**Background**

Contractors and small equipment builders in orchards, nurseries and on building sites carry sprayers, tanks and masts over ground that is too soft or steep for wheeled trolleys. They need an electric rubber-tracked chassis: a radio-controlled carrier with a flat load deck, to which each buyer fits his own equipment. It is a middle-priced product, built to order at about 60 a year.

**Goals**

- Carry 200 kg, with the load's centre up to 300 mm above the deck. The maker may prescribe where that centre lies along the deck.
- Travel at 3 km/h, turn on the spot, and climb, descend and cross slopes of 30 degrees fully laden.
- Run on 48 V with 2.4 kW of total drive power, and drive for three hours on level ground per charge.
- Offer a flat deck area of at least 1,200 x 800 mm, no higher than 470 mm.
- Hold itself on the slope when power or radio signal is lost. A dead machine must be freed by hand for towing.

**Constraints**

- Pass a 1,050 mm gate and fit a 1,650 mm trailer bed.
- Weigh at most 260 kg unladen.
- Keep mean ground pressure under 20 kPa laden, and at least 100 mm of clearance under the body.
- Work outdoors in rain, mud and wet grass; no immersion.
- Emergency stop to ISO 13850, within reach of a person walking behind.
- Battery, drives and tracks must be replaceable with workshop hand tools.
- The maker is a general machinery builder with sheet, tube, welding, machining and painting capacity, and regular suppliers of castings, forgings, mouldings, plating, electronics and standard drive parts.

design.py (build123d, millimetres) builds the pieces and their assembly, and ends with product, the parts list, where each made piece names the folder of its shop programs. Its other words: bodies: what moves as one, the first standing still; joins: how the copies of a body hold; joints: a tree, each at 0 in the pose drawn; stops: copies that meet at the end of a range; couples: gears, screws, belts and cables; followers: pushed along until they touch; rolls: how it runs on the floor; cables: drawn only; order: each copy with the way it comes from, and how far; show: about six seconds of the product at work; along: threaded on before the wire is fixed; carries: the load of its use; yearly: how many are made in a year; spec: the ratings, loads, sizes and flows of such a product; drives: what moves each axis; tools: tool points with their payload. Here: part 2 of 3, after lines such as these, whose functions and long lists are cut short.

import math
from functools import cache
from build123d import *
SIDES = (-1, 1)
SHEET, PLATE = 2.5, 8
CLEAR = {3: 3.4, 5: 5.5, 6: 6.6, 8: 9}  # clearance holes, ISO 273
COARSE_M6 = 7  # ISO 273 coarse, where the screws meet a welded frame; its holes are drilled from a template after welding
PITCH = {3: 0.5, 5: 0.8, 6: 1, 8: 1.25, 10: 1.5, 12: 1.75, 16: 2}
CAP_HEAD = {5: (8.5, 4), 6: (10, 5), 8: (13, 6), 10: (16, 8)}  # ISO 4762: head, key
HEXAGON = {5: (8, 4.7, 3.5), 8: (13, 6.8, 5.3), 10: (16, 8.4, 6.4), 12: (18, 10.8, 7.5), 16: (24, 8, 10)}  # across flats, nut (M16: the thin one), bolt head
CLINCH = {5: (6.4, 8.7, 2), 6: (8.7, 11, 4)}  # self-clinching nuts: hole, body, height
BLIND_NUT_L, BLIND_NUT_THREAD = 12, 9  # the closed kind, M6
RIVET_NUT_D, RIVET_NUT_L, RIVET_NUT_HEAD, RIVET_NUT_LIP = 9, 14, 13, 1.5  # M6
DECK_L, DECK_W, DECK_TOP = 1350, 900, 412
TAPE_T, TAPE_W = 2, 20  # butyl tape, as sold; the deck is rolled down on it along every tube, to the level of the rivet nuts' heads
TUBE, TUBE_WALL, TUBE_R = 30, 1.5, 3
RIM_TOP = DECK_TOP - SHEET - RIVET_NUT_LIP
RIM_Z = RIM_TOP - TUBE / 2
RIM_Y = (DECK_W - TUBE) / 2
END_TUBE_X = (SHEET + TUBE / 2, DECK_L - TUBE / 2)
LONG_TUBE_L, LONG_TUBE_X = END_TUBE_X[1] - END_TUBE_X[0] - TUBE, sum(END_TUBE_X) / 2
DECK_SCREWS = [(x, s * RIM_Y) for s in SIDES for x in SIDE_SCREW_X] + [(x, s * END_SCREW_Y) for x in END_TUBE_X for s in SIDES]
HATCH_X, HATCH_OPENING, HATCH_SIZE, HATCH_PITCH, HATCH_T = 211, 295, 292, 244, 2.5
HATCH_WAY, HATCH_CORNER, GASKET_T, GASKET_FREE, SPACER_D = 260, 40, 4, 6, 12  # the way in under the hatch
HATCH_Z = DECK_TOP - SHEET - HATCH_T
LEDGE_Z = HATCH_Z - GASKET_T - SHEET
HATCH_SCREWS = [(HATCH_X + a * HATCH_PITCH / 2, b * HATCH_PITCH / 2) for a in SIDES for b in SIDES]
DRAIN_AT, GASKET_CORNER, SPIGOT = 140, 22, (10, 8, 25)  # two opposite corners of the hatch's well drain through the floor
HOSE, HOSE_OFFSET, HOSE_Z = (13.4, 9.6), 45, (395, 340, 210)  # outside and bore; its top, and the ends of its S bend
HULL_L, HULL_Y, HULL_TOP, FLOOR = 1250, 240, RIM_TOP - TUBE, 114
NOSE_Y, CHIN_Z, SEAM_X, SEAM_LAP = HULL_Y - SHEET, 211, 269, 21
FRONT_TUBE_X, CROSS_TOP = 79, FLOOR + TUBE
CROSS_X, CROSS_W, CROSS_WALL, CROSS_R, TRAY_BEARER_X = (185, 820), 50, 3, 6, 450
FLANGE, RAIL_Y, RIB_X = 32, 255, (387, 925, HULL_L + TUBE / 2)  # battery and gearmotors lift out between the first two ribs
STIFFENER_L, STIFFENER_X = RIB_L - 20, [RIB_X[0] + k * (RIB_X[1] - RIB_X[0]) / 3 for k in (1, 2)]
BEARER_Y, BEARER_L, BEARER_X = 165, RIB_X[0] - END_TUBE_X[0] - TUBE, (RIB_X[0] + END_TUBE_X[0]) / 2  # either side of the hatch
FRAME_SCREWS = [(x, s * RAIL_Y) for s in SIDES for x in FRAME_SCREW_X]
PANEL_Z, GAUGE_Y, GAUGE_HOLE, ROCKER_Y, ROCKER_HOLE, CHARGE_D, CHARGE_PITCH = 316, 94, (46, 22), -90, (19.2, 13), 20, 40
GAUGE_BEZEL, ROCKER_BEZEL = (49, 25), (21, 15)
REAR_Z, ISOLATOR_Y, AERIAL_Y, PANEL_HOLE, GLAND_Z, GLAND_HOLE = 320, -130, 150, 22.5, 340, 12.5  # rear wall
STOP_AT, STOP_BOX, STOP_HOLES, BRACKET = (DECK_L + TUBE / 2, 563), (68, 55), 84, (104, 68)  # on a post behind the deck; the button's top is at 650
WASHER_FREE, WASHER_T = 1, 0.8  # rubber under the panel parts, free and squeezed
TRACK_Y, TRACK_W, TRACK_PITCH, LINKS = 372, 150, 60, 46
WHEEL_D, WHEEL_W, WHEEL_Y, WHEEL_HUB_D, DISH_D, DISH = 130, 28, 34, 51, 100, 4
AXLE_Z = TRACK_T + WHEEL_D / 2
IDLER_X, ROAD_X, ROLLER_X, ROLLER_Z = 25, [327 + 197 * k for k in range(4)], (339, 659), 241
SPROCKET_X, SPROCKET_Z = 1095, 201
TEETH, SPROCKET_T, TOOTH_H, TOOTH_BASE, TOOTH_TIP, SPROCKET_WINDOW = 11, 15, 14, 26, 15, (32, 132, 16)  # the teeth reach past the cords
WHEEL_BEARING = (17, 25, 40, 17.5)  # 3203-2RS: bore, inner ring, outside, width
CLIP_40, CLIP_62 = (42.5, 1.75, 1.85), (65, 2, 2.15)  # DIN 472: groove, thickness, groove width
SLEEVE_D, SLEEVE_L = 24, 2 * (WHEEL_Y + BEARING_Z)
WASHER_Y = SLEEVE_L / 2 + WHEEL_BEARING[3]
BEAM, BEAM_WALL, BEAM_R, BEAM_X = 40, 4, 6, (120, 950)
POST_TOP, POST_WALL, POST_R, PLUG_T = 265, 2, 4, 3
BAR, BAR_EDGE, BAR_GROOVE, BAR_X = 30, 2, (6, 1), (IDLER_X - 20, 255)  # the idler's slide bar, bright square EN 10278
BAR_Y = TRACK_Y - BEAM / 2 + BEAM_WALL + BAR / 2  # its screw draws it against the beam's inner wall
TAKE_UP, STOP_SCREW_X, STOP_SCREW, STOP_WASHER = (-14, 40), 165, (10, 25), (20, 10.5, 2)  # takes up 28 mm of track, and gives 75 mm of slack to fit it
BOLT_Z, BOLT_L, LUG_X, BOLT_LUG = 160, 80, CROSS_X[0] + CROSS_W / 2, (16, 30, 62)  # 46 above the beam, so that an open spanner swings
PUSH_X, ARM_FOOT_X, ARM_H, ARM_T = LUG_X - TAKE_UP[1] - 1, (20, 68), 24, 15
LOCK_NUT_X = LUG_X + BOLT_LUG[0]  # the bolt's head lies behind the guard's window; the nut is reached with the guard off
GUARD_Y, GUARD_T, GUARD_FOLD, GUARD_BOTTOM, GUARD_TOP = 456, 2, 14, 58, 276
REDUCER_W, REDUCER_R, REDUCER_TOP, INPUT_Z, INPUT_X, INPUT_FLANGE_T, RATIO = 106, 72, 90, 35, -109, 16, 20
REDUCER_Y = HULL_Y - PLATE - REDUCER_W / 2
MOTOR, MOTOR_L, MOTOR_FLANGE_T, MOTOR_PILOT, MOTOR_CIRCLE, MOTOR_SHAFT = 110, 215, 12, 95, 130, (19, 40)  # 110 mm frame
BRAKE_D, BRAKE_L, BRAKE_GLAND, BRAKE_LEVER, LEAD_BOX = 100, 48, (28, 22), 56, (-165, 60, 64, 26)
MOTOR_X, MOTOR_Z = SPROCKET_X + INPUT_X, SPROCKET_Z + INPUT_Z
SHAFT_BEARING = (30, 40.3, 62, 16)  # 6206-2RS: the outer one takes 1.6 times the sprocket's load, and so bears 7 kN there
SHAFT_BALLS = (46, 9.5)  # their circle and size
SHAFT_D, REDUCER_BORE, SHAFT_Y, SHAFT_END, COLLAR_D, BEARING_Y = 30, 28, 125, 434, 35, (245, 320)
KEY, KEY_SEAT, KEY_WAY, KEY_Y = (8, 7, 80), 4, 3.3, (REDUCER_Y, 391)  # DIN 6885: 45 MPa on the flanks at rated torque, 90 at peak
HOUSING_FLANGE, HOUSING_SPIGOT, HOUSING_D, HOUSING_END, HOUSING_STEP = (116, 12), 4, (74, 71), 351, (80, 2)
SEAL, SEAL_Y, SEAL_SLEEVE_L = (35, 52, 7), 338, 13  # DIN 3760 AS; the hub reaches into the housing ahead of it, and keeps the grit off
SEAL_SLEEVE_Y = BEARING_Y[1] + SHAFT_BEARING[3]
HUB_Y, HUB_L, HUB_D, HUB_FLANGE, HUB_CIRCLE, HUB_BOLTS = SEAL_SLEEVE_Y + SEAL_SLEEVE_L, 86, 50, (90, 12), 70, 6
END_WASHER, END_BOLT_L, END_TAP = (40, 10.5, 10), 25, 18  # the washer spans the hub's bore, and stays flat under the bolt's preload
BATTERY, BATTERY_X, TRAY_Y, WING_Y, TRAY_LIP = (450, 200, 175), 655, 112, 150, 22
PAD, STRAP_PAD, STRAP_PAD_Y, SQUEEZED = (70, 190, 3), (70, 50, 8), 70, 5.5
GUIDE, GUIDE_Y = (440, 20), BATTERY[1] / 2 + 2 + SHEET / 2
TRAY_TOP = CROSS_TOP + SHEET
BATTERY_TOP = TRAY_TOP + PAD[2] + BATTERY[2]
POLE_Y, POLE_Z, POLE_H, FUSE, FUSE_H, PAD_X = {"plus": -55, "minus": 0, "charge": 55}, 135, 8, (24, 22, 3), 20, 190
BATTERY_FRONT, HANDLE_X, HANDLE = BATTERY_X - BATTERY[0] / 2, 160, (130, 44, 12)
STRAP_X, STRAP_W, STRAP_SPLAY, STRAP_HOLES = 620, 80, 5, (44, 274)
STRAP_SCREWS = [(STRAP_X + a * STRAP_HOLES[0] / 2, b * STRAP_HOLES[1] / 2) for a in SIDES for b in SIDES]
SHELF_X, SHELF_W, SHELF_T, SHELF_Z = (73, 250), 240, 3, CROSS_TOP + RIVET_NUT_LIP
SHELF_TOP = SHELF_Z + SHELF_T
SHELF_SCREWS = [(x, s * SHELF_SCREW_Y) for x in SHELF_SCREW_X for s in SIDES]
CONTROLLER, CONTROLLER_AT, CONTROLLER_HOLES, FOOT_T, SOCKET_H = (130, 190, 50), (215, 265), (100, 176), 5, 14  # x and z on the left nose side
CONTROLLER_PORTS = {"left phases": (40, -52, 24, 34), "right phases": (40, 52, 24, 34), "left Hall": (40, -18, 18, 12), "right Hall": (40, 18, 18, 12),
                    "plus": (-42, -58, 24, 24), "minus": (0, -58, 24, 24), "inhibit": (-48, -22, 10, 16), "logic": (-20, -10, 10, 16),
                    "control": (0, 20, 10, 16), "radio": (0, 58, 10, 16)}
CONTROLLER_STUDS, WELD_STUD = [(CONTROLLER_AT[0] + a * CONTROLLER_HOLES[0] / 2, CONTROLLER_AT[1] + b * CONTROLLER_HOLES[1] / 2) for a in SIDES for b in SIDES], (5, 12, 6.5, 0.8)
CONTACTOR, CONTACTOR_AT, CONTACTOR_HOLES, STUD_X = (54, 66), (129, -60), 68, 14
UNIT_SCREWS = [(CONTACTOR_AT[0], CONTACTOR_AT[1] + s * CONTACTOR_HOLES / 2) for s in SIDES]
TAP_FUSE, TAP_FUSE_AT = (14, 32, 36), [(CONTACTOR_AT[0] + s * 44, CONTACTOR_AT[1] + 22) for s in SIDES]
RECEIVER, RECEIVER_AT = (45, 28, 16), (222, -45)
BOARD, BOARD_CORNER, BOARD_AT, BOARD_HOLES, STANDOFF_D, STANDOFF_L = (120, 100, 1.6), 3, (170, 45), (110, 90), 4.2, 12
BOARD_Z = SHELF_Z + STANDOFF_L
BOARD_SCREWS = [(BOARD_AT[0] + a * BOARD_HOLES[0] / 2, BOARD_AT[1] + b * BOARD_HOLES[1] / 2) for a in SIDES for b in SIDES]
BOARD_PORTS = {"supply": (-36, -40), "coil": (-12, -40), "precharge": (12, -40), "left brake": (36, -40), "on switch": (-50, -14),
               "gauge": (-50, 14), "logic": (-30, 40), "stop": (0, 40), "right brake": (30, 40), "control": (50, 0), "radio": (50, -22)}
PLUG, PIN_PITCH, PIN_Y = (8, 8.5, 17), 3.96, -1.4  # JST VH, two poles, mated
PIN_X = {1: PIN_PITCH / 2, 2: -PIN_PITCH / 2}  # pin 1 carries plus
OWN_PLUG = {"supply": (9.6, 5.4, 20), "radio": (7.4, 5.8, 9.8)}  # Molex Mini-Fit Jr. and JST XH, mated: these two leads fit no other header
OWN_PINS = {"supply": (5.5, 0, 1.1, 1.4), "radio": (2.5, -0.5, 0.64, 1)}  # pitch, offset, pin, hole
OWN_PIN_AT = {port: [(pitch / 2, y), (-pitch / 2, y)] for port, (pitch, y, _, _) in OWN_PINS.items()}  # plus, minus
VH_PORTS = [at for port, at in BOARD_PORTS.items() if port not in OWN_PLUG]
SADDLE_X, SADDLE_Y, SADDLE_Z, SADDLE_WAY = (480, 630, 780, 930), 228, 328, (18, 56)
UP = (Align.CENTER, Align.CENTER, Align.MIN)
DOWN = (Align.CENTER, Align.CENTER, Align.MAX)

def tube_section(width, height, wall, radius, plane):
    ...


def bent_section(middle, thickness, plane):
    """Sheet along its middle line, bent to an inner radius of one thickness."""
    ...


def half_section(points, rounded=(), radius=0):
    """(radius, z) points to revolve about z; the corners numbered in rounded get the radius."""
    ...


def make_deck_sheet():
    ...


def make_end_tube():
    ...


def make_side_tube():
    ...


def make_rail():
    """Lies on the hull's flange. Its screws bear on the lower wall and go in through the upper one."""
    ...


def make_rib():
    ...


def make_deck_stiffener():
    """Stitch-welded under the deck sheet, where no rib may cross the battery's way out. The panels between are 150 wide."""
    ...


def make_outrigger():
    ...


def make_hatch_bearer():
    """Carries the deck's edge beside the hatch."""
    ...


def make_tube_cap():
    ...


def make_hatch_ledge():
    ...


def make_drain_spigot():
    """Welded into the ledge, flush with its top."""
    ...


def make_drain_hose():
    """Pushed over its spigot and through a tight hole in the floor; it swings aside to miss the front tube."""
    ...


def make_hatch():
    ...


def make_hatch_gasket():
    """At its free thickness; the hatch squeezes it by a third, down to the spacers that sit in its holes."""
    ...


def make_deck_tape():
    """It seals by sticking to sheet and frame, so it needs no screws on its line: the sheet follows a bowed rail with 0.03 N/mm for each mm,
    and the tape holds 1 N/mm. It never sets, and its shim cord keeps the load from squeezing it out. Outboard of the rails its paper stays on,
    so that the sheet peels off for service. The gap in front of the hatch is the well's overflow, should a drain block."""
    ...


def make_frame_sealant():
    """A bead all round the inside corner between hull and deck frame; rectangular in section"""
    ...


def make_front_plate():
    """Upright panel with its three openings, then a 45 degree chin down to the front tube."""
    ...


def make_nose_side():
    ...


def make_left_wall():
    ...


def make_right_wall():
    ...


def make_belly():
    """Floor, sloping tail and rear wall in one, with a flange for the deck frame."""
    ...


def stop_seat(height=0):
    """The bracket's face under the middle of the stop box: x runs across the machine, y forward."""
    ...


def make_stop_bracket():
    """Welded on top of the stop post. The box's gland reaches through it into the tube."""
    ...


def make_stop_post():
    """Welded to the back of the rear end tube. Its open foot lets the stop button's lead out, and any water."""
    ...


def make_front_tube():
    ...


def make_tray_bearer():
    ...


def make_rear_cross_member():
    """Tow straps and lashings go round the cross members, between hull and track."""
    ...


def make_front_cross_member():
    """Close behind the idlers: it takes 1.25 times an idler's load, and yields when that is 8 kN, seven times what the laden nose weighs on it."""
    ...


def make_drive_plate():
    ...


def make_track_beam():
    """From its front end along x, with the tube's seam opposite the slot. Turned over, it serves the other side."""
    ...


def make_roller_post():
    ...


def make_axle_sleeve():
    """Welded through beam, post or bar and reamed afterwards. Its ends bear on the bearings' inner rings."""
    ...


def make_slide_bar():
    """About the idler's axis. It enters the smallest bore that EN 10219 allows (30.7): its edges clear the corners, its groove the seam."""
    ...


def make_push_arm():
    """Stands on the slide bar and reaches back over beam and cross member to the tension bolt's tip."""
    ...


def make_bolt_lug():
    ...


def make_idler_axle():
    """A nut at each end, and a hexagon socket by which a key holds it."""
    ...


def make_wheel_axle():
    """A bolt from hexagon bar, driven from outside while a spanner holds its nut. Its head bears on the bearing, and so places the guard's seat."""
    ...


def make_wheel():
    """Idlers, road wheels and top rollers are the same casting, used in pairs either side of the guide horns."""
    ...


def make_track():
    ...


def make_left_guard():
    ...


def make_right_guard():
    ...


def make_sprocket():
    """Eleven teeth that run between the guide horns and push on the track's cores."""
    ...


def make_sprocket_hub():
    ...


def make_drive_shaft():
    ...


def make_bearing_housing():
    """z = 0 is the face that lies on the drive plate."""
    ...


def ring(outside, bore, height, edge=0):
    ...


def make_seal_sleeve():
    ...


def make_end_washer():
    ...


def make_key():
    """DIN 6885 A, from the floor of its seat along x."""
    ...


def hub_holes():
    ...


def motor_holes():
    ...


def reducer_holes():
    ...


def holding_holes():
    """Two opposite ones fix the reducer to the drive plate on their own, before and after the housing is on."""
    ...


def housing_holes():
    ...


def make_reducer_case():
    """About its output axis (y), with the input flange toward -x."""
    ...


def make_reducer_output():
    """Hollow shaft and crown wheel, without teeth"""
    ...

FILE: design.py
def make_reducer_input():
    """Keyed quill and pinion, from the input flange along x, without teeth"""
    with BuildPart() as pinion:
        with Locations(Plane.YZ.offset(5)):
            Cylinder(17.5, 46, align=UP)
            Cylinder(12.5, 76, align=UP)
            with Locations((0, 0, 25)):
                Cylinder(26, 11.9)
            Cylinder(MOTOR_SHAFT[0] / 2, MOTOR_SHAFT[1], align=UP, mode=Mode.SUBTRACT)
            Box(6, MOTOR_SHAFT[0] / 2 + 2.8, MOTOR_SHAFT[1], align=(Align.CENTER, Align.MIN, Align.MIN), mode=Mode.SUBTRACT)
    return pinion.part


def make_motor_case():
    """Flange face at x = 0, finned body toward -x, lead box with its two glands on top."""
    x, length, width, height = LEAD_BOX
    with BuildPart() as case:
        with BuildSketch(Plane.YZ):
            RectangleRounded(MOTOR, MOTOR, 8)
            with Locations(*motor_holes()):
                Circle(CLEAR[8] / 2, mode=Mode.SUBTRACT)
        extrude(amount=-MOTOR_FLANGE_T)
        with BuildSketch(Plane.YZ.offset(-MOTOR_FLANGE_T)) as body:
            Rectangle(MOTOR, MOTOR)
            chamfer(body.vertices(), 31)
            with GridLocations(MOTOR, 9, 2, 5):
                Rectangle(7, 4, mode=Mode.SUBTRACT)
        extrude(amount=MOTOR_FLANGE_T - MOTOR_L)
        with Locations((x, 0, MOTOR / 2 - 8)):
            Box(length, width, height + 8, align=UP)
        with Locations(*[Plane.YZ.offset(x - length / 2) * Pos(s * 14, MOTOR / 2 + height / 2 + 1) for s in SIDES]):
            Cylinder(10, 12, align=DOWN)
        with Locations(Plane.YZ):
            Cylinder(MOTOR_PILOT / 2 - 0.02, 3, align=UP)
            Cylinder(10.05, 3 * MOTOR_L, mode=Mode.SUBTRACT)
        with Locations(Plane.YZ.offset(-20)):
            Cylinder(49, MOTOR_L - 40, align=DOWN, mode=Mode.SUBTRACT)
    return case.part


def make_motor_stator():
    """Laminations with their end windings."""
    with BuildPart() as stator:
        with Locations(Plane.YZ.offset(-MOTOR_L / 2)):
            Cylinder(49, MOTOR_L - 90)
            Cylinder(44, MOTOR_L - 50)
            Cylinder(29, MOTOR_L, mode=Mode.SUBTRACT)
    return stator.part


def make_motor_rotor():
    """Shaft with its key, the magnet drum, and the tail that runs into the brake."""
    with BuildPart() as rotor:
        with Locations(Plane.YZ):
            Cylinder(MOTOR_SHAFT[0] / 2 - 0.01, MOTOR_SHAFT[1], align=UP)
            Cylinder(10, MOTOR_L + BRAKE_L - 10, align=DOWN)
        with Locations(Plane.YZ.offset(-MOTOR_L / 2)):
            Cylinder(28.3, MOTOR_L - 90)
        with Locations((MOTOR_SHAFT[1] / 2 + 3, 0, 0)):
            Box(28, 6, MOTOR_SHAFT[0] / 2 + 2.5, align=UP)
    return rotor.part


def make_motor_brake():
    """Its release lever, reached by an arm through the hatch, stays over once turned, so that a dead machine rolls."""
    with BuildPart() as brake:
        with Locations(Plane.YZ.offset(-MOTOR_L)):
            Cylinder(BRAKE_D / 2, BRAKE_L, align=DOWN)
        chamfer(brake.faces().sort_by(Axis.X)[0].edges(), 4)
        with Locations(Plane.YZ.offset(-MOTOR_L)):
            Cylinder(10.05, BRAKE_L - 8, align=DOWN, mode=Mode.SUBTRACT)
        with Locations(Plane.YZ.offset(-MOTOR_L - BRAKE_L)):
            Cylinder(10, 14, align=DOWN)
            with Locations(BRAKE_GLAND):
                Cylinder(6, 8, align=DOWN)
            with Locations((0, BRAKE_LEVER / 2, -10)):
                Box(14, BRAKE_LEVER, 4, align=DOWN)
    return brake.part


# ---------------------------------------------------------------- battery and electrics

def make_battery_tray():
    """Its lips stop the battery fore and aft; two wings take the strap."""
    x, z = BATTERY[0] / 2 + 3 + SHEET / 2, SHEET / 2
    with BuildPart() as tray:
        extrude(bent_section([(-x, TRAY_LIP), (-x, z), (x, z), (x, TRAY_LIP)], SHEET, Plane.XZ), TRAY_Y, both=True)
        with BuildSketch():
            with Locations((STRAP_X - BATTERY_X, 0)):
                RectangleRounded(STRAP_W + 30, 2 * WING_Y, 6)
        extrude(amount=SHEET)
        with BuildSketch():
            with Locations((STRAP_X - BATTERY_X, 0)):
                RectangleRounded(220, 160, 20)
                with GridLocations(*STRAP_HOLES, 2, 2):
                    Circle(CLINCH[6][0] / 2)
        extrude(amount=SHEET, mode=Mode.SUBTRACT)
    return tray.part


def make_battery_guide():
    """Welded on edge along the tray, which it stiffens; stops the battery sideways."""
    with BuildPart() as guide:
        with BuildSketch(Plane.XZ) as outline:
            Rectangle(*GUIDE, align=(Align.CENTER, Align.MIN))
            fillet(outline.vertices().group_by(Axis.Y)[-1], 8)
        extrude(amount=SHEET / 2, both=True)
    return guide.part


def make_battery_strap():
    y, low, high = BATTERY[1] / 2 + 1 + SHEET / 2, SHEET / 2, BATTERY_TOP + SQUEEZED - TRAY_TOP + SHEET / 2
    foot = y + (high - low) * math.tan(math.radians(STRAP_SPLAY))
    with BuildPart() as strap:
        extrude(bent_section([(-WING_Y, low), (-foot, low), (-y, high), (y, high), (foot, low), (WING_Y, low)], SHEET, Plane.YZ), STRAP_W / 2, both=True)
        with GridLocations(*STRAP_HOLES, 2, 2):
            Hole(COARSE_M6 / 2, 2 * SHEET)
    return strap.part


def pad(length, width, thickness):
    with BuildPart() as part:
        with BuildSketch():
            RectangleRounded(length, width, 5)
        extrude(amount=thickness)
    return part.part


def make_battery_pad():
    return pad(*PAD)


def make_strap_pad():
    """Firm foam at its free thickness. Squeezed by 30%, two of them hold the battery down with three times its weight."""
    return pad(*STRAP_PAD)


def make_battery():
    """Both poles and the charging plug face the hatch; two handles lift it."""
    front = Plane.YZ.offset(-BATTERY[0] / 2)
    with BuildPart() as battery:
        Box(*BATTERY, align=UP)
        fillet(battery.edges().filter_by(Axis.Z), 8)
        with Locations(front * Pos(POLE_Y["plus"], POLE_Z)):
            Cylinder(11, POLE_H, align=DOWN)
            Cylinder(4, POLE_H + FUSE_H + 9, align=DOWN)
        with Locations(front * Pos(POLE_Y["minus"], POLE_Z)):
            Cylinder(11, POLE_H + SOCKET_H, align=DOWN)
        with Locations(front * Pos(POLE_Y["charge"], POLE_Z)):
            Box(20, 16, SOCKET_H, align=DOWN)
        span, height, grip = HANDLE
        with BuildSketch(*[Plane.YZ.offset(s * HANDLE_X).shift_origin((s * HANDLE_X, 0, BATTERY[2])) for s in SIDES]):
            RectangleRounded(span, 2 * height, grip + 4)
            RectangleRounded(span - 2 * grip, 2 * (height - grip), 4, mode=Mode.SUBTRACT)
        extrude(amount=grip, both=True)
    return battery.part


def make_main_fuse():
    with BuildPart() as fuse:
        with BuildSketch():
            RectangleRounded(*FUSE)
        extrude(amount=FUSE_H)
        Hole(CLEAR[8] / 2)
    return fuse.part


def make_pole_cap():
    """Grips the top of the fuse, and covers the unfused stud and its nut."""
    with BuildPart() as cap:
        with BuildSketch(Plane.XY.offset(-5)):
            RectangleRounded(FUSE[0] + 4, FUSE[1] + 4, FUSE[2] + 2)
        extrude(amount=18)
        with BuildSketch(Plane.XY.offset(-5)):
            RectangleRounded(*FUSE)
        extrude(amount=5, mode=Mode.SUBTRACT)
        Cylinder(9, 11, align=UP, mode=Mode.SUBTRACT)
    return cap.part


def make_tap_fuse():
    """A blade fuse under a sealed cap, with both leads at the top."""
    with BuildPart() as holder:
        Box(*TAP_FUSE, align=UP)
        fillet(holder.edges().filter_by(Axis.Z), 3)
    return holder.part


def make_electrics_plate():
    """Wired on the bench and lowered in complete."""
    with BuildPart() as plate:
        with BuildSketch():
            with Locations((sum(SHELF_X) / 2, 0)):
                RectangleRounded(SHELF_X[1] - SHELF_X[0], SHELF_W, 6)
            for places, d in ((SHELF_SCREWS, COARSE_M6), (UNIT_SCREWS, CLINCH[5][0]), (BOARD_SCREWS, STANDOFF_D)):
                with Locations(*places):
                    Circle(d / 2, mode=Mode.SUBTRACT)
        extrude(amount=SHELF_T)
    return plate.part


def make_controller():
    """Its base lies in thermal paste on a bare patch of the hull's side, out of the drip from the hatch."""
    length, width, height = CONTROLLER
    with BuildPart() as controller:
        Box(length, width, FOOT_T, align=UP)
        with GridLocations(*CONTROLLER_HOLES, 2, 2):
            Hole(CLEAR[5] / 2)
            Cylinder(WELD_STUD[2] / 2 + 0.5, WELD_STUD[3] + 0.4, align=UP, mode=Mode.SUBTRACT)
        Box(length, width - 32, height, align=UP)
        with Locations((0, 0, height / 2)):
            with GridLocations(length, 10, 2, 15):
                Box(8, 5, height - 2 * FOOT_T, mode=Mode.SUBTRACT)
        for x, y, a, b in CONTROLLER_PORTS.values():
            with Locations((x, y, height)):
                Box(a, b, SOCKET_H, align=UP)
    return controller.part


def make_weld_stud():
    d, length, flange, t = WELD_STUD
    with BuildPart() as stud:
        Cylinder(flange / 2, t, align=UP)
        Cylinder(d / 2, length, align=UP)
    return stud.part


def make_contactor():
    with BuildPart() as contactor:
        with BuildSketch():
            SlotCenterToCenter(CONTACTOR_HOLES, 16, rotation=90)
            with GridLocations(0, CONTACTOR_HOLES, 1, 2):
                Circle(CLEAR[5] / 2, mode=Mode.SUBTRACT)
        extrude(amount=FOOT_T)
        Cylinder(CONTACTOR[0] / 2, CONTACTOR[1], align=UP)
        with Locations(*[(s * STUD_X, 0, CONTACTOR[1]) for s in SIDES]):
            Cylinder(10, SOCKET_H, align=UP)
    return contactor.part


def make_receiver():
    with BuildPart() as receiver:
        Box(*RECEIVER, align=UP)
        fillet(receiver.edges().filter_by(Axis.Z), 3)
    return receiver.part


def make_interface_board():
    with BuildPart() as board:
        with BuildSketch():
            RectangleRounded(*BOARD[:2], BOARD_CORNER)
            with GridLocations(*BOARD_HOLES, 2, 2):
                Circle(1.6, mode=Mode.SUBTRACT)
            with Locations(*[(x + pin, y + PIN_Y) for x, y in VH_PORTS for pin in PIN_X.values()]):
                Circle(0.85, mode=Mode.SUBTRACT)
            for port, pins in OWN_PIN_AT.items():
                with Locations(*[Pos(*BOARD_PORTS[port]) * Pos(*pin) for pin in pins]):
                    Circle(OWN_PINS[port][3] / 2, mode=Mode.SUBTRACT)
        extrude(amount=BOARD[2])
    return board.part


def make_board_plug():
    """The soldered header and the lead's plug on it as one"""
    with BuildPart() as plug:
        Box(*PLUG[:2], PLUG[2], align=UP)
        with Locations((0, -PLUG[1] / 2, 6)):
            Box(4, 2, 9, align=UP)
        with Locations(*[(pin, PIN_Y) for pin in PIN_X.values()]):
            Box(1.14, 1.14, 3.7, align=DOWN)
    return plug.part


def own_plug(port):
    """The shrouded header and the lead's plug in it as one"""
    with BuildPart() as plug:
        Box(*OWN_PLUG[port], align=UP)
        with Locations(*OWN_PIN_AT[port]):
            Cylinder(OWN_PINS[port][2] / 2, 3.4, align=DOWN)
    return plug.part


def make_supply_plug():
    return own_plug("supply")


def make_radio_plug():
    return own_plug("radio")


def make_saddle():
    """A cable loop on an adhesive base, from the wall along z."""
    depth = HULL_Y - SADDLE_Y + SADDLE_WAY[0] / 2
    with BuildPart() as saddle:
        Box(24, SADDLE_WAY[1] + 20, depth - SADDLE_WAY[0], align=UP)
        Box(10, SADDLE_WAY[1] + 4, depth + 2, align=UP)
        with Locations((0, 0, depth)):
            Box(10, SADDLE_WAY[1], SADDLE_WAY[0], align=DOWN, mode=Mode.SUBTRACT)
    return saddle.part


# Panel parts: the wall's outer face is z = 0, and the hull's inside is below it. Each sits on a rubber seal.

def panel_gasket(bezel, body):
    with BuildPart() as gasket:
        with BuildSketch():
            Rectangle(*bezel)
            Rectangle(*body, mode=Mode.SUBTRACT)
        extrude(amount=WASHER_FREE)
    return gasket.part


def make_gauge():
    with BuildPart() as gauge:
        Box(*GAUGE_BEZEL, 1.5, align=UP)
        Box(GAUGE_HOLE[0] - 0.4, GAUGE_HOLE[1] - 0.4, 20, align=DOWN)
        with Locations((0, 0, 1.5)):
            Box(GAUGE_HOLE[0] - 6, GAUGE_HOLE[1] - 6, 0.5, align=DOWN, mode=Mode.SUBTRACT)
        with Locations(*[(s * (GAUGE_HOLE[0] / 2 - 0.2), 0, -WASHER_T - SHEET - 1) for s in SIDES]):
            Box(1.4, 8, 2)
    return gauge.part


def make_rocker():
    with BuildPart() as rocker:
        Box(*ROCKER_BEZEL, 2, align=UP)
        Box(19, 12.7, 11, align=DOWN)
        with GridLocations(7, 0, 2, 1):
            Box(0.8, 4.8, 17.1, align=DOWN)
        with BuildSketch(Plane.XZ):
            Polygon((-8.3, 2), (8.3, 2), (8.3, 5.1), (-8.3, 2.2), align=None)
        extrude(amount=5, both=True)
        with Locations(*[(s * 9.5, 0, -WASHER_T - SHEET - 1) for s in SIDES]):
            Box(1.2, 6, 2)
    return rocker.part


def socket_flange():
    with BuildSketch(Plane.XY.offset(-SHEET)) as flange:
        SlotCenterToCenter(CHARGE_PITCH, 10)
        Circle(CHARGE_D / 2 + 3)
        with GridLocations(CHARGE_PITCH, 0, 2, 1):
            Circle(1.5, mode=Mode.SUBTRACT)
    return flange.sketch


def make_socket_gasket():
    with BuildPart() as gasket:
        extrude(socket_flange(), -WASHER_FREE)
        Hole(CHARGE_D / 2)
    return gasket.part


def make_charge_socket():
    """Plus, minus and inhibit are sleeves, sunk in holes that no finger or key enters."""
    with BuildPart() as socket:
        extrude(socket_flange(), -6)
        Cylinder(CHARGE_D / 2 - 0.15, 26, align=DOWN)
        Hole(CHARGE_D / 2 - 2, 6)
        with PolarLocations(4, 3):
            Hole(1.3, 18)
    return socket.part


def make_socket_cap():
    """A rubber bung, 0.4 tight in the socket's mouth, with a tab to pull it by"""
    with BuildPart() as cap:
        Cylinder(CHARGE_D / 2 - 0.15, 2, align=UP)
        Cylinder(CHARGE_D / 2 - 1.8, 5, align=DOWN)
        Box(10, 2, 5, align=UP)
    return cap.part


def make_stop_box():
    """From its back on the bracket, with two lugs and a gland; base and lid as one"""
    width, height = STOP_BOX
    with BuildPart() as box:
        with BuildSketch():
            SlotCenterToCenter(STOP_HOLES, 16)
            with GridLocations(STOP_HOLES, 0, 2, 1):
                Circle(CLEAR[5] / 2, mode=Mode.SUBTRACT)
        extrude(amount=FOOT_T)
        with BuildSketch():
            RectangleRounded(width, width, 6)
        extrude(amount=height)
        Cylinder(8, 12, align=DOWN)
        with Locations((0, 0, SHEET)):
            Box(width - 10, width - 10, height - 2 * SHEET, align=UP, mode=Mode.SUBTRACT)
            Cylinder(11, height, align=UP, mode=Mode.SUBTRACT)
        Hole(2)
    return box.part


def make_gland():
    with BuildPart() as gland:
        revolve(half_section([(0, -8), (6, -8), (6, 5.5), (8.4, 5.5), (8.4, 16), (6, 22), (0, 22)]), Axis.Z)
        with BuildSketch():
            RegularPolygon(7.5, 6, major_radius=False)
        extrude(amount=3.5)
        Hole(2)
    return gland.part


def make_stop_button():
    with BuildPart() as button:
        revolve(half_section([(0, -16), (11, -16), (11, 0), (15, 0), (15, 10), (9, 10), (9, 18), (20, 18), (20, 30), (0, 32)], rounded=(8,), radius=5), Axis.Z)
    return button.part


def make_stop_contacts():
    """The contact block with its ring nut."""
    with BuildPart() as block:
        with Locations((0, 0, -SHEET)):
            Cylinder(15, 16, align=DOWN)
            Hole(11, 15)
        with Locations((0, 0, -SHEET - 16)):
            Box(30, 22, 26, align=DOWN)
    return block.part


def make_isolator():
    with BuildPart() as isolator:
        with Locations((0, 0, -SHEET)):
            Cylinder(26, 38, align=DOWN)
            Cylinder(11, 14, align=UP)
            Cylinder(6, 24, align=UP)
        with Locations((0, 0, 20)):
            Box(20, 7, 22, align=UP)
        with Locations(*[(s * STUD_X, 0, -SHEET - 38) for s in SIDES]):
            Cylinder(10, SOCKET_H, align=DOWN)
    return isolator.part


def make_isolator_nut():
    return hexagon_nut(22, 30, 6)


def make_aerial():
    with BuildPart() as aerial:
        revolve(half_section([(0, -14), (4, -14), (4, 0), (8, 0), (8, 8), (5, 12), (4, 80), (0, 80)], rounded=(6,), radius=3), Axis.Z)
    return aerial.part


# ---------------------------------------------------------------- standard parts

def hexagon(flats, height):
    """With its corners turned off at about 36 degrees."""
    corner = flats / math.sqrt(3)
    drop = (corner - flats / 2) * 0.8
    with BuildPart() as part:
        with BuildSketch():
            RegularPolygon(corner, 6)
        extrude(amount=height)
        revolve(half_section([(0, 0), (flats / 2, 0), (corner + 0.1, drop), (corner + 0.1, height - drop), (flats / 2, height), (0, height)]), Axis.Z, mode=Mode.INTERSECT)
    return part.part


def hexagon_nut(d, flats, height, collar=0):
    with BuildPart() as nut:
        add(hexagon(flats, height))
        if collar:
            with Locations((0, 0, height)):
                Cone(0.47 * flats, 0.4 * flats, collar, align=UP)
        Hole(d / 2)
    return nut.part


def shank(d, length):
    return [(0, -length), (d / 2 - 0.1 * d, -length), (d / 2, 0.1 * d - length), (d / 2, 0)]


def hexagon_bolt(d, length):
    with BuildPart() as bolt:
        add(hexagon(HEXAGON[d][0], HEXAGON[d][2]))
        revolve(half_section([*shank(d, length), (0, 0)]), Axis.Z)
    return bolt.part


def socket_screw(d, length, head, key):
    """head: (radius, z) from the bearing face to the top."""
    with BuildPart() as screw:
        revolve(half_section([*shank(d, length), *head, (0, head[-1][1])]), Axis.Z)
        with BuildSketch(Plane.XY.offset(head[-1][1])):
            RegularPolygon(key / 2, 6, major_radius=False)
        extrude(amount=-0.55 * head[-1][1], mode=Mode.SUBTRACT)
    return screw.part


def cap_screw(d, length):
    r = CAP_HEAD[d][0] / 2
    return socket_screw(d, length, [(r, 0), (r, 0.9 * d), (r - 0.08 * d, d)], CAP_HEAD[d][1])


def button_screw(d, length):
    r, height, key = {3: (2.85, 1.65, 2), 6: (5.25, 3.3, 4)}[d]
    return socket_screw(d, length, [(r, 0), (r, 0.15 * height), (0.9 * r, 0.4 * height), (0.48 * r, height)], key)


def clinch_nut(d):
    hole, body, height = CLINCH[d]
    with BuildPart() as nut:
        Cylinder(body / 2, height, align=UP)
        Cylinder(hole / 2, 0.9, align=DOWN)
        Hole(d / 2)
    return nut.part


def make_blind_nut():
    """Closed at its far end, so that no water follows the screw."""
    with BuildPart() as nut:
        add(clinch_nut(6))
        Cylinder(4, BLIND_NUT_L, align=UP)
        Cylinder(3, BLIND_NUT_L - 1.5, align=UP, mode=Mode.SUBTRACT)
    return nut.part


def make_rivet_nut():
    with BuildPart() as nut:
        Cylinder(RIVET_NUT_HEAD / 2, RIVET_NUT_LIP, align=UP)
        Cylinder(RIVET_NUT_D / 2, RIVET_NUT_L, align=DOWN)
        Hole(3)
    return nut.part


def inner_ring(bearing):
    return ring(bearing[1], bearing[0], bearing[3], 0.3)


def outer_ring(bearing):
    """With its balls, cage and two recessed seals."""
    inside, outside, width = bearing[1] / 2 + 0.1, bearing[2] / 2, bearing[3]
    half = [(inside, 0.3), (outside - 3, 0.3), (outside - 3, 0), (outside - 0.3, 0), (outside, 0.3)]
    with BuildPart() as part:
        revolve(half_section(half + [(r, width - z) for r, z in half[::-1]]), Axis.Z)
    return part.part


def make_shaft_bearing_inner():
    """With its raceway."""
    with BuildPart() as part:
        add(inner_ring(SHAFT_BEARING))
        with Locations((0, 0, SHAFT_BEARING[3] / 2)):
            Torus(SHAFT_BALLS[0] / 2, SHAFT_BALLS[1] / 2 + 0.1, mode=Mode.SUBTRACT)
    return part.part


def make_shaft_bearing_outer():
    with BuildPart() as part:
        add(outer_ring(SHAFT_BEARING))
        with Locations((0, 0, SHAFT_BEARING[3] / 2)):
            Torus(SHAFT_BALLS[0] / 2, SHAFT_BALLS[1] / 2)
    return part.part


def circlip(groove, thickness):
    """DIN 472, as it sits in its groove."""
    with BuildPart() as clip:
        with BuildSketch():
            Circle(groove / 2)
            with Locations((0.7, 0)):
                Circle(groove / 2 - 3.2, mode=Mode.SUBTRACT)
            Rectangle(groove, 7, align=(Align.MIN, Align.CENTER), mode=Mode.SUBTRACT)
        extrude(amount=thickness)
    return clip.part


def tube_plug(width, height, wall, radius):
    with BuildPart() as plug:
        with BuildSketch():
            RectangleRounded(width, height, radius)
        extrude(amount=PLUG_T)
        extrude(tube_section(width - 2 * wall, height - 2 * wall, 1.2, radius - wall, Plane.XY), -9)
    return plug.part


def along_y(x, y, z, way):
    """Stands a piece's z axis along +y or -y."""
    return Location((x, y, z), (-90 * way, 0, 0))


def along_x(x, y, z, way):
    """Stands a piece's z axis along +x or -x, with its x axis across the machine."""
    return Location(Plane((x, y, z), (0, way, 0), (way, 0, 0)))


def hanging(x, y, z):
    return Location((x, y, z), (180, 0, 0))


# ---------------------------------------------------------------- where the copies stand

IDLERS = [(IDLER_X, s * TRACK_Y, AXLE_Z) for s in SIDES]
ROAD_WHEELS = [(x, s * TRACK_Y, AXLE_Z) for s in SIDES for x in ROAD_X]
ROLLERS = [(x, s * TRACK_Y, ROLLER_Z) for s in SIDES for x in ROLLER_X]
AXLES = IDLERS + ROAD_WHEELS + ROLLERS


def side_of(place):
    return 1 if place[1] > 0 else -1


def both_ends(axles, distance):
    return [along_y(x, y + way * distance, z, way) for x, y, z in axles for way in SIDES]


def nut_ends(distance):
    """Both ends of the idlers' axles, and the inner end of the others."""
    return both_ends(IDLERS, distance) + [along_y(p[0], p[1] - side_of(p) * distance, p[2], -side_of(p)) for p in ROAD_WHEELS + ROLLERS]


def on_drive(distance, places=((0, 0),)):
    """On both sprocket shafts, so far from the middle of the hull, facing outward."""
    return [along_y(SPROCKET_X, s * distance, SPROCKET_Z, s) * Pos(*place) for s in SIDES for place in places]


def on_motor():
    return [Location((MOTOR_X, s * REDUCER_Y, MOTOR_Z)) for s in SIDES]


def on_reducer():
    return [Location((SPROCKET_X, s * REDUCER_Y, SPROCKET_Z)) for s in SIDES]


def level(places, z):
    return [Location((x, y, z)) for x, y in places]


def on_beam(x, y):
    """Along both track beams; the left one is turned over."""
    return [Location((x, s * y, AXLE_Z), (90 - 90 * s, 0, 0)) for s in SIDES]


def on_pole(height):
    return along_x(BATTERY_FRONT - height, POLE_Y["plus"], TRAY_TOP + PAD[2] + POLE_Z, -1)


def on_stop_lugs(height, turn=0):
    return [stop_seat(height).location * Location((s * STOP_HOLES / 2, 0, 0), (turn, 0, 0)) for s in SIDES]


def copies(shape, places):
    return [place * shape for place in places]


if __name__ == "__main__":
    wheel, cross_z, board_top = make_wheel(), FLOOR + TUBE / 2, BOARD_Z + BOARD[2]
    assembly = Compound(children=[
        make_belly(),  # Belly-1
        make_front_plate(),  # Front plate-1
        *copies(make_nose_side(), level([(0, s * (HULL_Y - SHEET / 2)) for s in SIDES], 0)),  # Nose side
        make_left_wall(),  # Left wall-1
        make_right_wall(),  # Right wall-1
        Location((FRONT_TUBE_X, 0, cross_z)) * make_front_tube(),  # Front tube-1
        Location((CROSS_X[0], 0, cross_z)) * make_front_cross_member(),  # Front cross member-1
        Location((CROSS_X[1], 0, cross_z)) * make_rear_cross_member(),  # Rear cross member-1
        Location((TRAY_BEARER_X, 0, cross_z)) * make_tray_bearer(),  # Tray bearer-1
        make_stop_bracket(),  # Stop bracket-1
        Location((STOP_AT[0], 0, (HULL_TOP + STOP_AT[1] - SHEET) / 2)) * make_stop_post(),  # Stop post-1
        *copies(make_drive_plate(), [along_y(SPROCKET_X, s * (HULL_Y - PLATE / 2) + PLATE / 2, SPROCKET_Z, -1) for s in SIDES]),  # Drive plate
        *copies(make_track_beam(), on_beam(BEAM_X[0], TRACK_Y)),  # Track beam
        *copies(make_roller_post(), level([p[:2] for p in ROLLERS], FLOOR)),  # Roller post
        *copies(make_axle_sleeve(), [along_y(*p, 1) for p in AXLES]),  # Axle sleeve
        *copies(make_bolt_lug(), level([(LUG_X, s * TRACK_Y) for s in SIDES], FLOOR)),  # Bolt lug
        *copies(tube_plug(BEAM, BEAM, BEAM_WALL, BEAM_R), [along_x(BEAM_X[1], s * TRACK_Y, AXLE_Z, 1) for s in SIDES]),  # Square plug
        *copies(tube_plug(BEAM, BEAM, POST_WALL, POST_R), level([p[:2] for p in ROLLERS], POST_TOP)),  # Post plug
        *copies(tube_plug(CROSS_W, TUBE, CROSS_WALL, CROSS_R), [along_y(x, s * (TRACK_Y + BEAM / 2), cross_z, s) for x in CROSS_X for s in SIDES]),  # Flat plug
        *copies(make_slide_bar(), on_beam(IDLER_X, BAR_Y)),  # Slide bar
        *copies(make_push_arm(), level([(PUSH_X, s * TRACK_Y) for s in SIDES], AXLE_Z + BAR / 2)),  # Push arm
        *copies(ring(*STOP_WASHER), [along_y(STOP_SCREW_X, s * (TRACK_Y - BEAM / 2), AXLE_Z, -s) for s in SIDES]),  # Stop washer
        *copies(cap_screw(*STOP_SCREW), [along_y(STOP_SCREW_X, s * (TRACK_Y - BEAM / 2 - STOP_WASHER[2]), AXLE_Z, -s) for s in SIDES]),  # Stop screw
        *copies(hexagon_bolt(16, BOLT_L), [along_x(PUSH_X + BOLT_L, s * TRACK_Y, BOLT_Z, 1) for s in SIDES]),  # Tension bolt
        *copies(hexagon_nut(16, *HEXAGON[16][:2]), [along_x(LOCK_NUT_X, s * TRACK_Y, BOLT_Z, 1) for s in SIDES]),  # Lock nut
        *copies(make_idler_axle(), [along_y(*p, side_of(p)) for p in IDLERS]),  # Idler axle
        *copies(make_wheel_axle(), [along_y(*p, side_of(p)) for p in ROAD_WHEELS + ROLLERS]),  # Wheel axle
        *copies(wheel, both_ends(IDLERS, WHEEL_Y)),  # Idler wheel
        *copies(wheel, both_ends(ROAD_WHEELS, WHEEL_Y)),  # Road wheel
        *copies(wheel, both_ends(ROLLERS, WHEEL_Y)),  # Top roller
        *copies(inner_ring(WHEEL_BEARING), both_ends(AXLES, SLEEVE_L / 2)),  # Wheel bearing inner
        *copies(outer_ring(WHEEL_BEARING), both_ends(AXLES, SLEEVE_L / 2)),  # Wheel bearing outer
        *copies(circlip(*CLIP_40[:2]), both_ends(AXLES, WASHER_Y)),  # Wheel circlip
        *copies(ring(24, 13, 2.5), nut_ends(WASHER_Y)),  # Axle washer
        *copies(hexagon_nut(12, *HEXAGON[12][:2], 3.6), nut_ends(WASHER_Y + 2.5)),  # Axle nut
        *copies(make_track(), level([(0, s * TRACK_Y) for s in SIDES], 0)),  # Track
        Location((0, -GUARD_Y, 0)) * make_left_guard(),  # Left guard-1
        Location((0, GUARD_Y, 0)) * make_right_guard(),  # Right guard-1
        *copies(cap_screw(6, 10), [along_y(p[0], side_of(p) * (GUARD_Y + GUARD_T), p[2], side_of(p)) for p in ROAD_WHEELS + ROLLERS]),  # Guard screw
        *copies(make_reducer_case(), on_reducer()),  # Reducer case
        *copies(make_reducer_output(), on_reducer()),  # Reducer output
        *copies(make_reducer_input(), on_motor()),  # Reducer input
        *copies(make_motor_case(), on_motor()),  # Motor case
        *copies(make_motor_stator(), on_motor()),  # Motor stator
        *copies(make_motor_rotor(), on_motor()),  # Motor rotor
        *copies(make_motor_brake(), on_motor()),  # Motor brake
        *copies(cap_screw(8, 25), [along_x(MOTOR_X - MOTOR_FLANGE_T, s * REDUCER_Y + y, MOTOR_Z + z, -1) for s in SIDES for y, z in motor_holes()]),  # Motor screw
        *copies(cap_screw(8, 20), on_drive(HULL_Y, holding_holes())),  # Reducer screw
        *copies(make_bearing_housing(), on_drive(HULL_Y)),  # Bearing housing
        *copies(cap_screw(8, 35), on_drive(HULL_Y + HOUSING_FLANGE[1], housing_holes())),  # Housing screw
        *copies(make_drive_shaft(), on_drive(SHAFT_Y)),  # Drive shaft
        *copies(make_key(), [p for y, d in zip(KEY_Y, (REDUCER_BORE, SHAFT_D)) for p in on_drive(y, [(d / 2 - KEY_SEAT, 0)])]),  # Key
        *copies(make_shaft_bearing_inner(), [p for y in BEARING_Y for p in on_drive(y)]),  # Shaft bearing inner
        *copies(make_shaft_bearing_outer(), [p for y in BEARING_Y for p in on_drive(y)]),  # Shaft bearing outer
        *copies(circlip(*CLIP_62[:2]), on_drive(BEARING_Y[0] - CLIP_62[1])),  # Housing circlip
        *copies(ring(SEAL[1], SEAL[0], SEAL[2], 0.5), on_drive(SEAL_Y)),  # Shaft seal
        *copies(make_seal_sleeve(), on_drive(SEAL_SLEEVE_Y)),  # Seal sleeve
        *copies(make_sprocket_hub(), on_drive(HUB_Y)),  # Sprocket hub

        *copies(make_sprocket(), on_drive(TRACK_Y - SPROCKET_T / 2)),  # Sprocket
        *copies(cap_screw(8, 25), on_drive(TRACK_Y + SPROCKET_T / 2, hub_holes())),  # Sprocket screw
        *copies(make_end_washer(), on_drive(HUB_Y + HUB_L)),  # End washer
        *copies(hexagon_bolt(10, END_BOLT_L), on_drive(HUB_Y + HUB_L + END_WASHER[2])),  # End bolt
        Location((BATTERY_X, 0, CROSS_TOP)) * make_battery_tray(),  # Battery tray-1
        *copies(make_battery_guide(), level([(BATTERY_X, s * GUIDE_Y) for s in SIDES], TRAY_TOP)),  # Battery guide
        *copies(make_battery_pad(), level([(BATTERY_X + s * PAD_X, 0) for s in SIDES], TRAY_TOP)),  # Battery pad
        Location((BATTERY_X, 0, TRAY_TOP + PAD[2])) * make_battery(),  # Battery-1
        Location((STRAP_X, 0, TRAY_TOP)) * make_battery_strap(),  # Battery strap-1
        *copies(make_strap_pad(), level([(STRAP_X, s * STRAP_PAD_Y) for s in SIDES], BATTERY_TOP + SQUEEZED - STRAP_PAD[2])),  # Strap pad
        *copies(cap_screw(6, 10), level(STRAP_SCREWS, TRAY_TOP + SHEET)),  # Strap screw
        on_pole(POLE_H) * make_main_fuse(),  # Main fuse-1
        on_pole(POLE_H + FUSE_H) * hexagon_nut(8, *HEXAGON[8][:2]),  # Pole nut-1
        on_pole(POLE_H + FUSE_H) * make_pole_cap(),  # Pole cap-1
        Location((0, 0, SHELF_Z)) * make_electrics_plate(),  # Electrics plate-1
        *copies(cap_screw(6, 16), level(SHELF_SCREWS, SHELF_TOP)),  # Plate screw
        *copies(clinch_nut(5), [hanging(x, y, SHELF_Z) for x, y in UNIT_SCREWS] + on_stop_lugs(-SHEET, 180)),  # Small clinch nut
        *copies(cap_screw(5, 12), level(UNIT_SCREWS, SHELF_TOP + FOOT_T) + on_stop_lugs(FOOT_T)),  # Unit screw
        *copies(make_weld_stud(), [along_y(x, -NOSE_Y, z, 1) for x, z in CONTROLLER_STUDS]),  # Weld stud
        along_y(CONTROLLER_AT[0], -NOSE_Y, CONTROLLER_AT[1], 1) * make_controller(),  # Controller-1
        *copies(hexagon_nut(5, *HEXAGON[5][:2], 1.5), [along_y(x, FOOT_T - NOSE_Y, z, 1) for x, z in CONTROLLER_STUDS]),  # Controller nut
        *copies(make_tap_fuse(), level(TAP_FUSE_AT, SHELF_TOP)),  # Tap fuse
        Location((*CONTACTOR_AT, SHELF_TOP)) * make_contactor(),  # Contactor-1
        Location((*RECEIVER_AT, SHELF_TOP)) * make_receiver(),  # Receiver-1
        *copies(ring(STANDOFF_D, 3, STANDOFF_L), level(BOARD_SCREWS, SHELF_Z)),  # Standoff
        Location((*BOARD_AT, BOARD_Z)) * make_interface_board(),  # Interface board-1
        *copies(make_board_plug(), level([(BOARD_AT[0] + x, BOARD_AT[1] + y) for x, y in VH_PORTS], board_top)),  # Board plug
        Location((*BOARD_AT, board_top)) * Pos(*BOARD_PORTS["supply"]) * make_supply_plug(),  # Supply plug-1
        Location((*BOARD_AT, board_top)) * Pos(*BOARD_PORTS["radio"]) * make_radio_plug(),  # Radio plug-1
        *copies(button_screw(3, 6), level(BOARD_SCREWS, board_top)),  # Board screw
        *copies(make_saddle(), [along_y(x, s * HULL_Y, SADDLE_Z, -s) for s in SIDES for x in SADDLE_X]),  # Cable saddle
        along_x(0, GAUGE_Y, PANEL_Z, -1) * panel_gasket(GAUGE_BEZEL, GAUGE_HOLE),  # Gauge gasket-1
        along_x(-WASHER_T, GAUGE_Y, PANEL_Z, -1) * make_gauge(),  # Battery gauge-1
        along_x(0, ROCKER_Y, PANEL_Z, -1) * panel_gasket(ROCKER_BEZEL, ROCKER_HOLE),  # Switch gasket-1
        along_x(-WASHER_T, ROCKER_Y, PANEL_Z, -1) * make_rocker(),  # On switch-1
        along_x(0, 0, PANEL_Z, -1) * make_socket_gasket(),  # Socket gasket-1
        along_x(WASHER_T, 0, PANEL_Z, -1) * make_charge_socket(),  # Charging socket-1
        along_x(WASHER_T, 0, PANEL_Z, -1) * make_socket_cap(),  # Socket cap-1
        *copies(button_screw(3, 8), [along_x(0, s * CHARGE_PITCH / 2, PANEL_Z, -1) for s in SIDES]),  # Socket screw
        stop_seat().location * make_stop_box(),  # Stop box-1
        stop_seat(STOP_BOX[1]).location * make_stop_button(),  # Stop button-1
        stop_seat(STOP_BOX[1]).location * make_stop_contacts(),  # Stop contacts-1
        along_x(HULL_L, 0, GLAND_Z, 1) * ring(16, 12, WASHER_FREE),  # Gland washer-1
        along_x(HULL_L + WASHER_T, 0, GLAND_Z, 1) * make_gland(),  # Cable gland-1
        along_x(HULL_L - SHEET, 0, GLAND_Z, -1) * hexagon_nut(12, 15, 3),  # Gland nut-1
        along_x(HULL_L - SHEET, ISOLATOR_Y, REAR_Z, -1) * ring(30, 22, WASHER_FREE),  # Panel washer-1
        along_x(HULL_L - WASHER_T, ISOLATOR_Y, REAR_Z, 1) * make_isolator(),  # Isolator-1
        along_x(HULL_L, ISOLATOR_Y, REAR_Z, 1) * make_isolator_nut(),  # Isolator nut-1
        along_x(HULL_L, AERIAL_Y, REAR_Z, 1) * ring(16, 8, WASHER_FREE),  # Aerial washer-1
        along_x(HULL_L + WASHER_T, AERIAL_Y, REAR_Z, 1) * make_aerial(),  # Aerial-1
        along_x(HULL_L - SHEET, AERIAL_Y, REAR_Z, -1) * hexagon_nut(8, *HEXAGON[8][:2]),  # Aerial nut-1
        *copies(make_end_tube(), level([(x, 0) for x in END_TUBE_X], RIM_Z)),  # End tube
        *copies(make_side_tube(), level([(LONG_TUBE_X, s * RIM_Y) for s in SIDES], RIM_Z)),  # Side tube
        *copies(make_rail(), level([(LONG_TUBE_X, s * RAIL_Y) for s in SIDES], RIM_Z)),  # Rail
        *copies(make_rib(), level([(x, 0) for x in RIB_X], RIM_Z)),  # Rib
        *copies(make_outrigger(), level([(x, s * (RAIL_Y + RIM_Y) / 2) for s in SIDES for x in RIB_X[:2]], RIM_Z)),  # Outrigger
        *copies(make_hatch_bearer(), level([(BEARER_X, s * BEARER_Y) for s in SIDES], RIM_Z)),  # Hatch bearer
        *copies(make_tube_cap(), [along_y(x, s * (DECK_W / 2 - SHEET), RIM_Z, s) for x in END_TUBE_X for s in SIDES]),  # Tube cap
        Location((HATCH_X, 0, LEDGE_Z)) * make_hatch_ledge(),  # Hatch ledge-1
        *copies(make_drain_spigot(), [hanging(HATCH_X + s * DRAIN_AT, s * DRAIN_AT, LEDGE_Z + SHEET) for s in SIDES]),  # Drain spigot
        *copies(make_drain_hose(), [Location((HATCH_X + s * DRAIN_AT, s * DRAIN_AT, 0), (0, 0, 90 + 90 * s)) for s in SIDES]),  # Drain hose
        *copies(clinch_nut(6), [hanging(x, y, z) for places, z in ((FRAME_SCREWS, HULL_TOP - SHEET), (STRAP_SCREWS, CROSS_TOP)) for x, y in places]),  # Clinch nut
        *copies(make_blind_nut(), [hanging(x, y, LEDGE_Z) for x, y in HATCH_SCREWS]),  # Blind nut
        *copies(cap_screw(6, 10), level(FRAME_SCREWS, HULL_TOP + TUBE_WALL)),  # Frame screw
        make_frame_sealant(),  # Frame sealant-1
        *copies(make_rivet_nut(), level(DECK_SCREWS, RIM_TOP) + level(SHELF_SCREWS, CROSS_TOP)),  # Rivet nut
        Location((0, 0, RIM_TOP)) * make_deck_tape(),  # Deck tape-1
        Location((0, 0, DECK_TOP - SHEET)) * make_deck_sheet(),  # Deck sheet-1
        *copies(make_deck_stiffener(), level([(x, 0) for x in STIFFENER_X], DECK_TOP - SHEET - TUBE / 2)),  # Deck stiffener
        *copies(cap_screw(6, 16), level(DECK_SCREWS, DECK_TOP)),  # Deck screw
        Location((HATCH_X, 0, LEDGE_Z + SHEET)) * make_hatch_gasket(),  # Hatch gasket-1
        *copies(ring(SPACER_D, 6.4, GASKET_T), level(HATCH_SCREWS, LEDGE_Z + SHEET)),  # Hatch spacer
        Location((HATCH_X, 0, HATCH_Z)) * make_hatch(),  # Hatch-1
        *copies(button_screw(6, 16), level(HATCH_SCREWS, HATCH_Z + HATCH_T)),  # Hatch screw
    ])


# ---------------------------------------------------------------- the product

BLACK, YELLOW, STEEL, S355 = "#26282c paint", "#f3d41c paint", "mild steel S235", "structural steel S355"
HANDS = {-1: "left", 1: "right"}
ABOVE, BELOW, FRONT, REAR = (0, 0, 1), (0, 0, -1), (-1, 0, 0), (1, 0, 0)


def made(name, material=STEEL, finish=BLACK, folder=None, **more):
    return {name: {"folder": folder or name.lower().replace(" ", "_"), "material": material, "finish": finish, **more}}


def bought(name, what, finish="zinc steel", **more):
    return {name: {"bought": what, "finish": finish, **more}}


def thread(d, start, end, male=False, pitch=None):
    return {"male": male, "d": d, "pitch": pitch or PITCH[d], "from": start, "to": end}


def named(piece, first, last=None):
    """Copies first to last of a piece; with one number, all up to it."""
    return [f"{piece}-{k}" for k in (range(1, first + 1) if last is None else range(first, last + 1))]


def put(what, way=ABOVE, travel=40):
    return {"put": [what] if isinstance(what, str) else what, "from": way, "travel": travel}


def across(side):
    return 0, side, 0


MOTOR_NAME = "brushless motor 48 V 1.2 kW 1500 rpm, 110 frame, IP54, class F, with Hall sensors, thermistor, and 8 N m spring-applied brake with hand release"
REDUCER_NAME = f"right-angle hypoid reducer size 63, 20:1, 200 N m, 400 for a moment, {REDUCER_BORE} mm hollow shaft"
WHEEL_BEARING_NAME, SHAFT_BEARING_NAME = "double-row ball bearing 3203-2RS 17x40x17.5", "ball bearing 6206-2RS 30x62x16"
STOP_NAME = "emergency stop button in its IP65 box, latching, normally closed, 60 V 6 A"
ISOLATOR_NAME = "battery isolator switch 60 V 150 A, M22 neck"
BATTERY_NAME = "LiFePO4 battery 48 V 40 Ah with handles, thermistor and BMS protection: 150 A peak out, 40 A back in, and a fused 10 A charging port behind a diode"
CONTROLLER_NAME = ("dual brushless motor controller 48 V, 2 x 30 A, 2 x 60 A peak, IP65, with a 3 W logic supply of its own, "
                   "Hall, thermistor, inhibit and radio inputs, and ready and brake outputs")

# The screws of drive, frame, battery strap and guards go in with medium-strength threadlocker, and the bearing
# housings are bedded in flange sealant; neither film is a piece or a join here
PIECES = {
    **made("Belly"), **made("Front plate"), **made("Nose side"), **made("Left wall"), **made("Right wall"), **made("Front tube"),
    **made("Tray bearer"), **made("Stop bracket"), **made("Stop post"), **made("Drain spigot"), **made("Deck stiffener", finish=YELLOW),
    **made("Front cross member", S355), **made("Rear cross member", S355), **made("Drive plate", S355), **made("Track beam", S355), **made("Roller post", S355),
    **made("Axle sleeve"), **made("Bolt lug", threads=[thread(16, (0, 0, BOLT_Z - FLOOR), (BOLT_LUG[0], 0, BOLT_Z - FLOOR))]),
    **made("Slide bar"), **made("Push arm"), **made("Battery tray"), **made("Battery guide"), **made("Battery strap"), **made("Strap pad", "foam", "black foam"),
    **made("End tube"), **made("Side tube"), **made("Rail"), **made("Rib"), **made("Outrigger"), **made("Hatch bearer"), **made("Tube cap"), **made("Hatch ledge"),
    **made("Deck sheet", finish=YELLOW), **made("Left guard", finish=YELLOW), **made("Right guard", finish=YELLOW),
    **made("Hatch", "stainless steel 304", "stainless steel"), **made("Hatch gasket", "foam", "black foam"),
    **made("Battery pad", "rubber EPDM", "black rubber"), **made("Electrics plate", "aluminium 5052-H32", "aluminium"),
    **made("Idler axle", "steel C45", "zinc steel"), **made("Wheel axle", "steel C45", "zinc steel"),
    **made("Idler wheel", "cast iron", folder="wheel"), **made("Road wheel", "cast iron", folder="wheel"),
    **made("Top roller", "cast iron", "#7d8085 paint", folder="wheel"), **made("Bearing housing", "cast iron"),
    **made("Drive shaft", "alloy steel 42CrMo4", "blackened steel"), **made("Sprocket hub", "steel C45", "zinc steel"),
    **made("Sprocket", "wear steel 450 HB"), **made("End washer", finish="zinc steel"),
    **made("Interface board", "FR4", "green plastic"),
    **bought("Track", f"rubber track {TRACK_W}x{TRACK_PITCH}x{LINKS} with steel cores and cords", "#34373d rubber", material="rubber", grams=13000),
    **bought("Motor case", MOTOR_NAME, "black paint", material="aluminium", grams=1700),
    **bought("Motor stator", MOTOR_NAME, "copper", material="steel", grams=3300),
    **bought("Motor rotor", MOTOR_NAME, "steel", material="steel", grams=2000),
    **bought("Motor brake", MOTOR_NAME, "dark grey paint", material="steel", grams=1100),
    **bought("Reducer case", REDUCER_NAME, "#5c7fa8 paint", material="aluminium", grams=3300,
             threads=[thread(8, (x, s * REDUCER_W / 2, z), (x, s * (REDUCER_W / 2 - 17), z)) for s in SIDES for x, z in reducer_holes()]
             + [thread(8, (INPUT_X, y, INPUT_Z + z), (INPUT_X + INPUT_FLANGE_T, y, INPUT_Z + z)) for y, z in motor_holes()]),
    **bought("Reducer output", REDUCER_NAME, "steel", material="steel", grams=1900),
    **bought("Reducer input", REDUCER_NAME, "steel", material="steel", grams=500),
    **bought("Wheel bearing inner", WHEEL_BEARING_NAME, "steel", material="steel", grams=32),
    **bought("Wheel bearing outer", WHEEL_BEARING_NAME, "steel", material="steel", grams=64),
    **bought("Shaft bearing inner", SHAFT_BEARING_NAME, "steel", material="steel", grams=62),
    **bought("Shaft bearing outer", SHAFT_BEARING_NAME, "steel", material="steel", grams=138),
    **bought("Seal sleeve", "inner ring IR 30x35x13 for a shaft seal, 60 HRC, plunge-ground", "steel", material="bearing steel 100Cr6"),
    **bought("Wheel circlip", "circlip DIN 472 40x1.75", material="spring steel", flexible=True),
    **bought("Housing circlip", "circlip DIN 472 62x2", "blackened steel", material="spring steel", flexible=True),
    **bought("Shaft seal", "radial shaft seal with dust lip DIN 3760 AS 35x52x7", "black rubber", material="rubber NBR", grams=14),
    **bought("Key", "parallel key DIN 6885 A 8x7x80", "steel", material="steel"),
    **bought("Square plug", "ribbed tube plug 40x40, for a 4 mm wall", "black plastic", material="LDPE"),
    **bought("Post plug", "ribbed tube plug 40x40, for a 2 mm wall", "black plastic", material="LDPE"),
    **bought("Flat plug", "ribbed tube plug 50x30", "black plastic", material="LDPE"),
    **bought("Deck tape", f"pre-shimmed butyl sealing tape {TAPE_W}x{TAPE_T}, non-setting, from the roll", "black rubber", material="rubber"),
    **bought("Drain hose", f"rubber hose {HOSE[1]}x{HOSE[0]}, from the roll", "black rubber", material="rubber EPDM", tube=HOSE[0]),
    **bought("Frame sealant", "polyurethane sealant, from the cartridge", "black rubber", material="rubber"),
    **bought("Socket gasket", "flange gasket for the charging socket", "black rubber", material="rubber EPDM"),
    **bought("Socket cap", "rubber dust cap for the charging socket", "black rubber", material="rubber EPDM"),
    **bought("Gauge gasket", "bezel gasket for the battery gauge", "black rubber", material="rubber EPDM"),
    **bought("Switch gasket", "bezel gasket for the rocker switch", "black rubber", material="rubber EPDM"),
    **bought("Gland washer", "sealing washer 12x16x1", "black rubber", material="rubber EPDM"),
    **bought("Cable gland", "GLAND M12", "black plastic"),
    **bought("Gland nut", "gland lock nut M12x1.5", "brass", material="brass", threads=[thread(12, (0, 0, 0), (0, 0, 3), pitch=1.5)]),
    **bought("Panel washer", "sealing washer 22x30x1", "black rubber", material="rubber EPDM"),
    **bought("Aerial washer", "sealing washer 8x16x1", "black rubber", material="rubber EPDM"),
    **bought("Pole cap", "push-on insulating cap for a battery terminal fuse", "red rubber", material="rubber"),
    **bought("Battery", BATTERY_NAME, "#2f5f9e plastic", material="ABS", grams=18000,
             threads=[thread(8, *[(-BATTERY[0] / 2 - POLE_H - out, POLE_Y["plus"], POLE_Z) for out in (FUSE_H + 9, 0)], True)]),
    **bought("Main fuse", "battery terminal fuse 58 V 100 A with cable lug", "red plastic", material="PBT-GF30", grams=50),
    **bought("Tap fuse", "blade fuse 58 V 3 A in a sealed holder with an adhesive base", "black plastic", material="PA6", grams=15),
    **bought("Controller", CONTROLLER_NAME, "aluminium", material="aluminium", grams=1300),
    **bought("Weld stud", "capacitor-discharge weld stud ISO 13918 PT M5x12", material="steel", threads=[thread(5, (0, 0, WELD_STUD[1]), (0, 0, WELD_STUD[3]), True)]),
    **bought("Contactor", "sealed DC contactor 150 A, coil 48 V 4 W", "black plastic", material="PA6-GF30", grams=400),
    **bought("Receiver", "radio receiver 2.4 GHz, 9 channels, 5 V 0.5 W", "black plastic", material="ABS", grams=15),
    **bought("Aerial", "bulkhead aerial 2.4 GHz, M8 stud", "black plastic", material="ABS", grams=20, threads=[thread(8, (0, 0, -14), (0, 0, 0), True)]),
    **bought("Board plug", "JST VH two-pole keyed header with its plug, 10 A", "white plastic", material="PA6", grams=2),
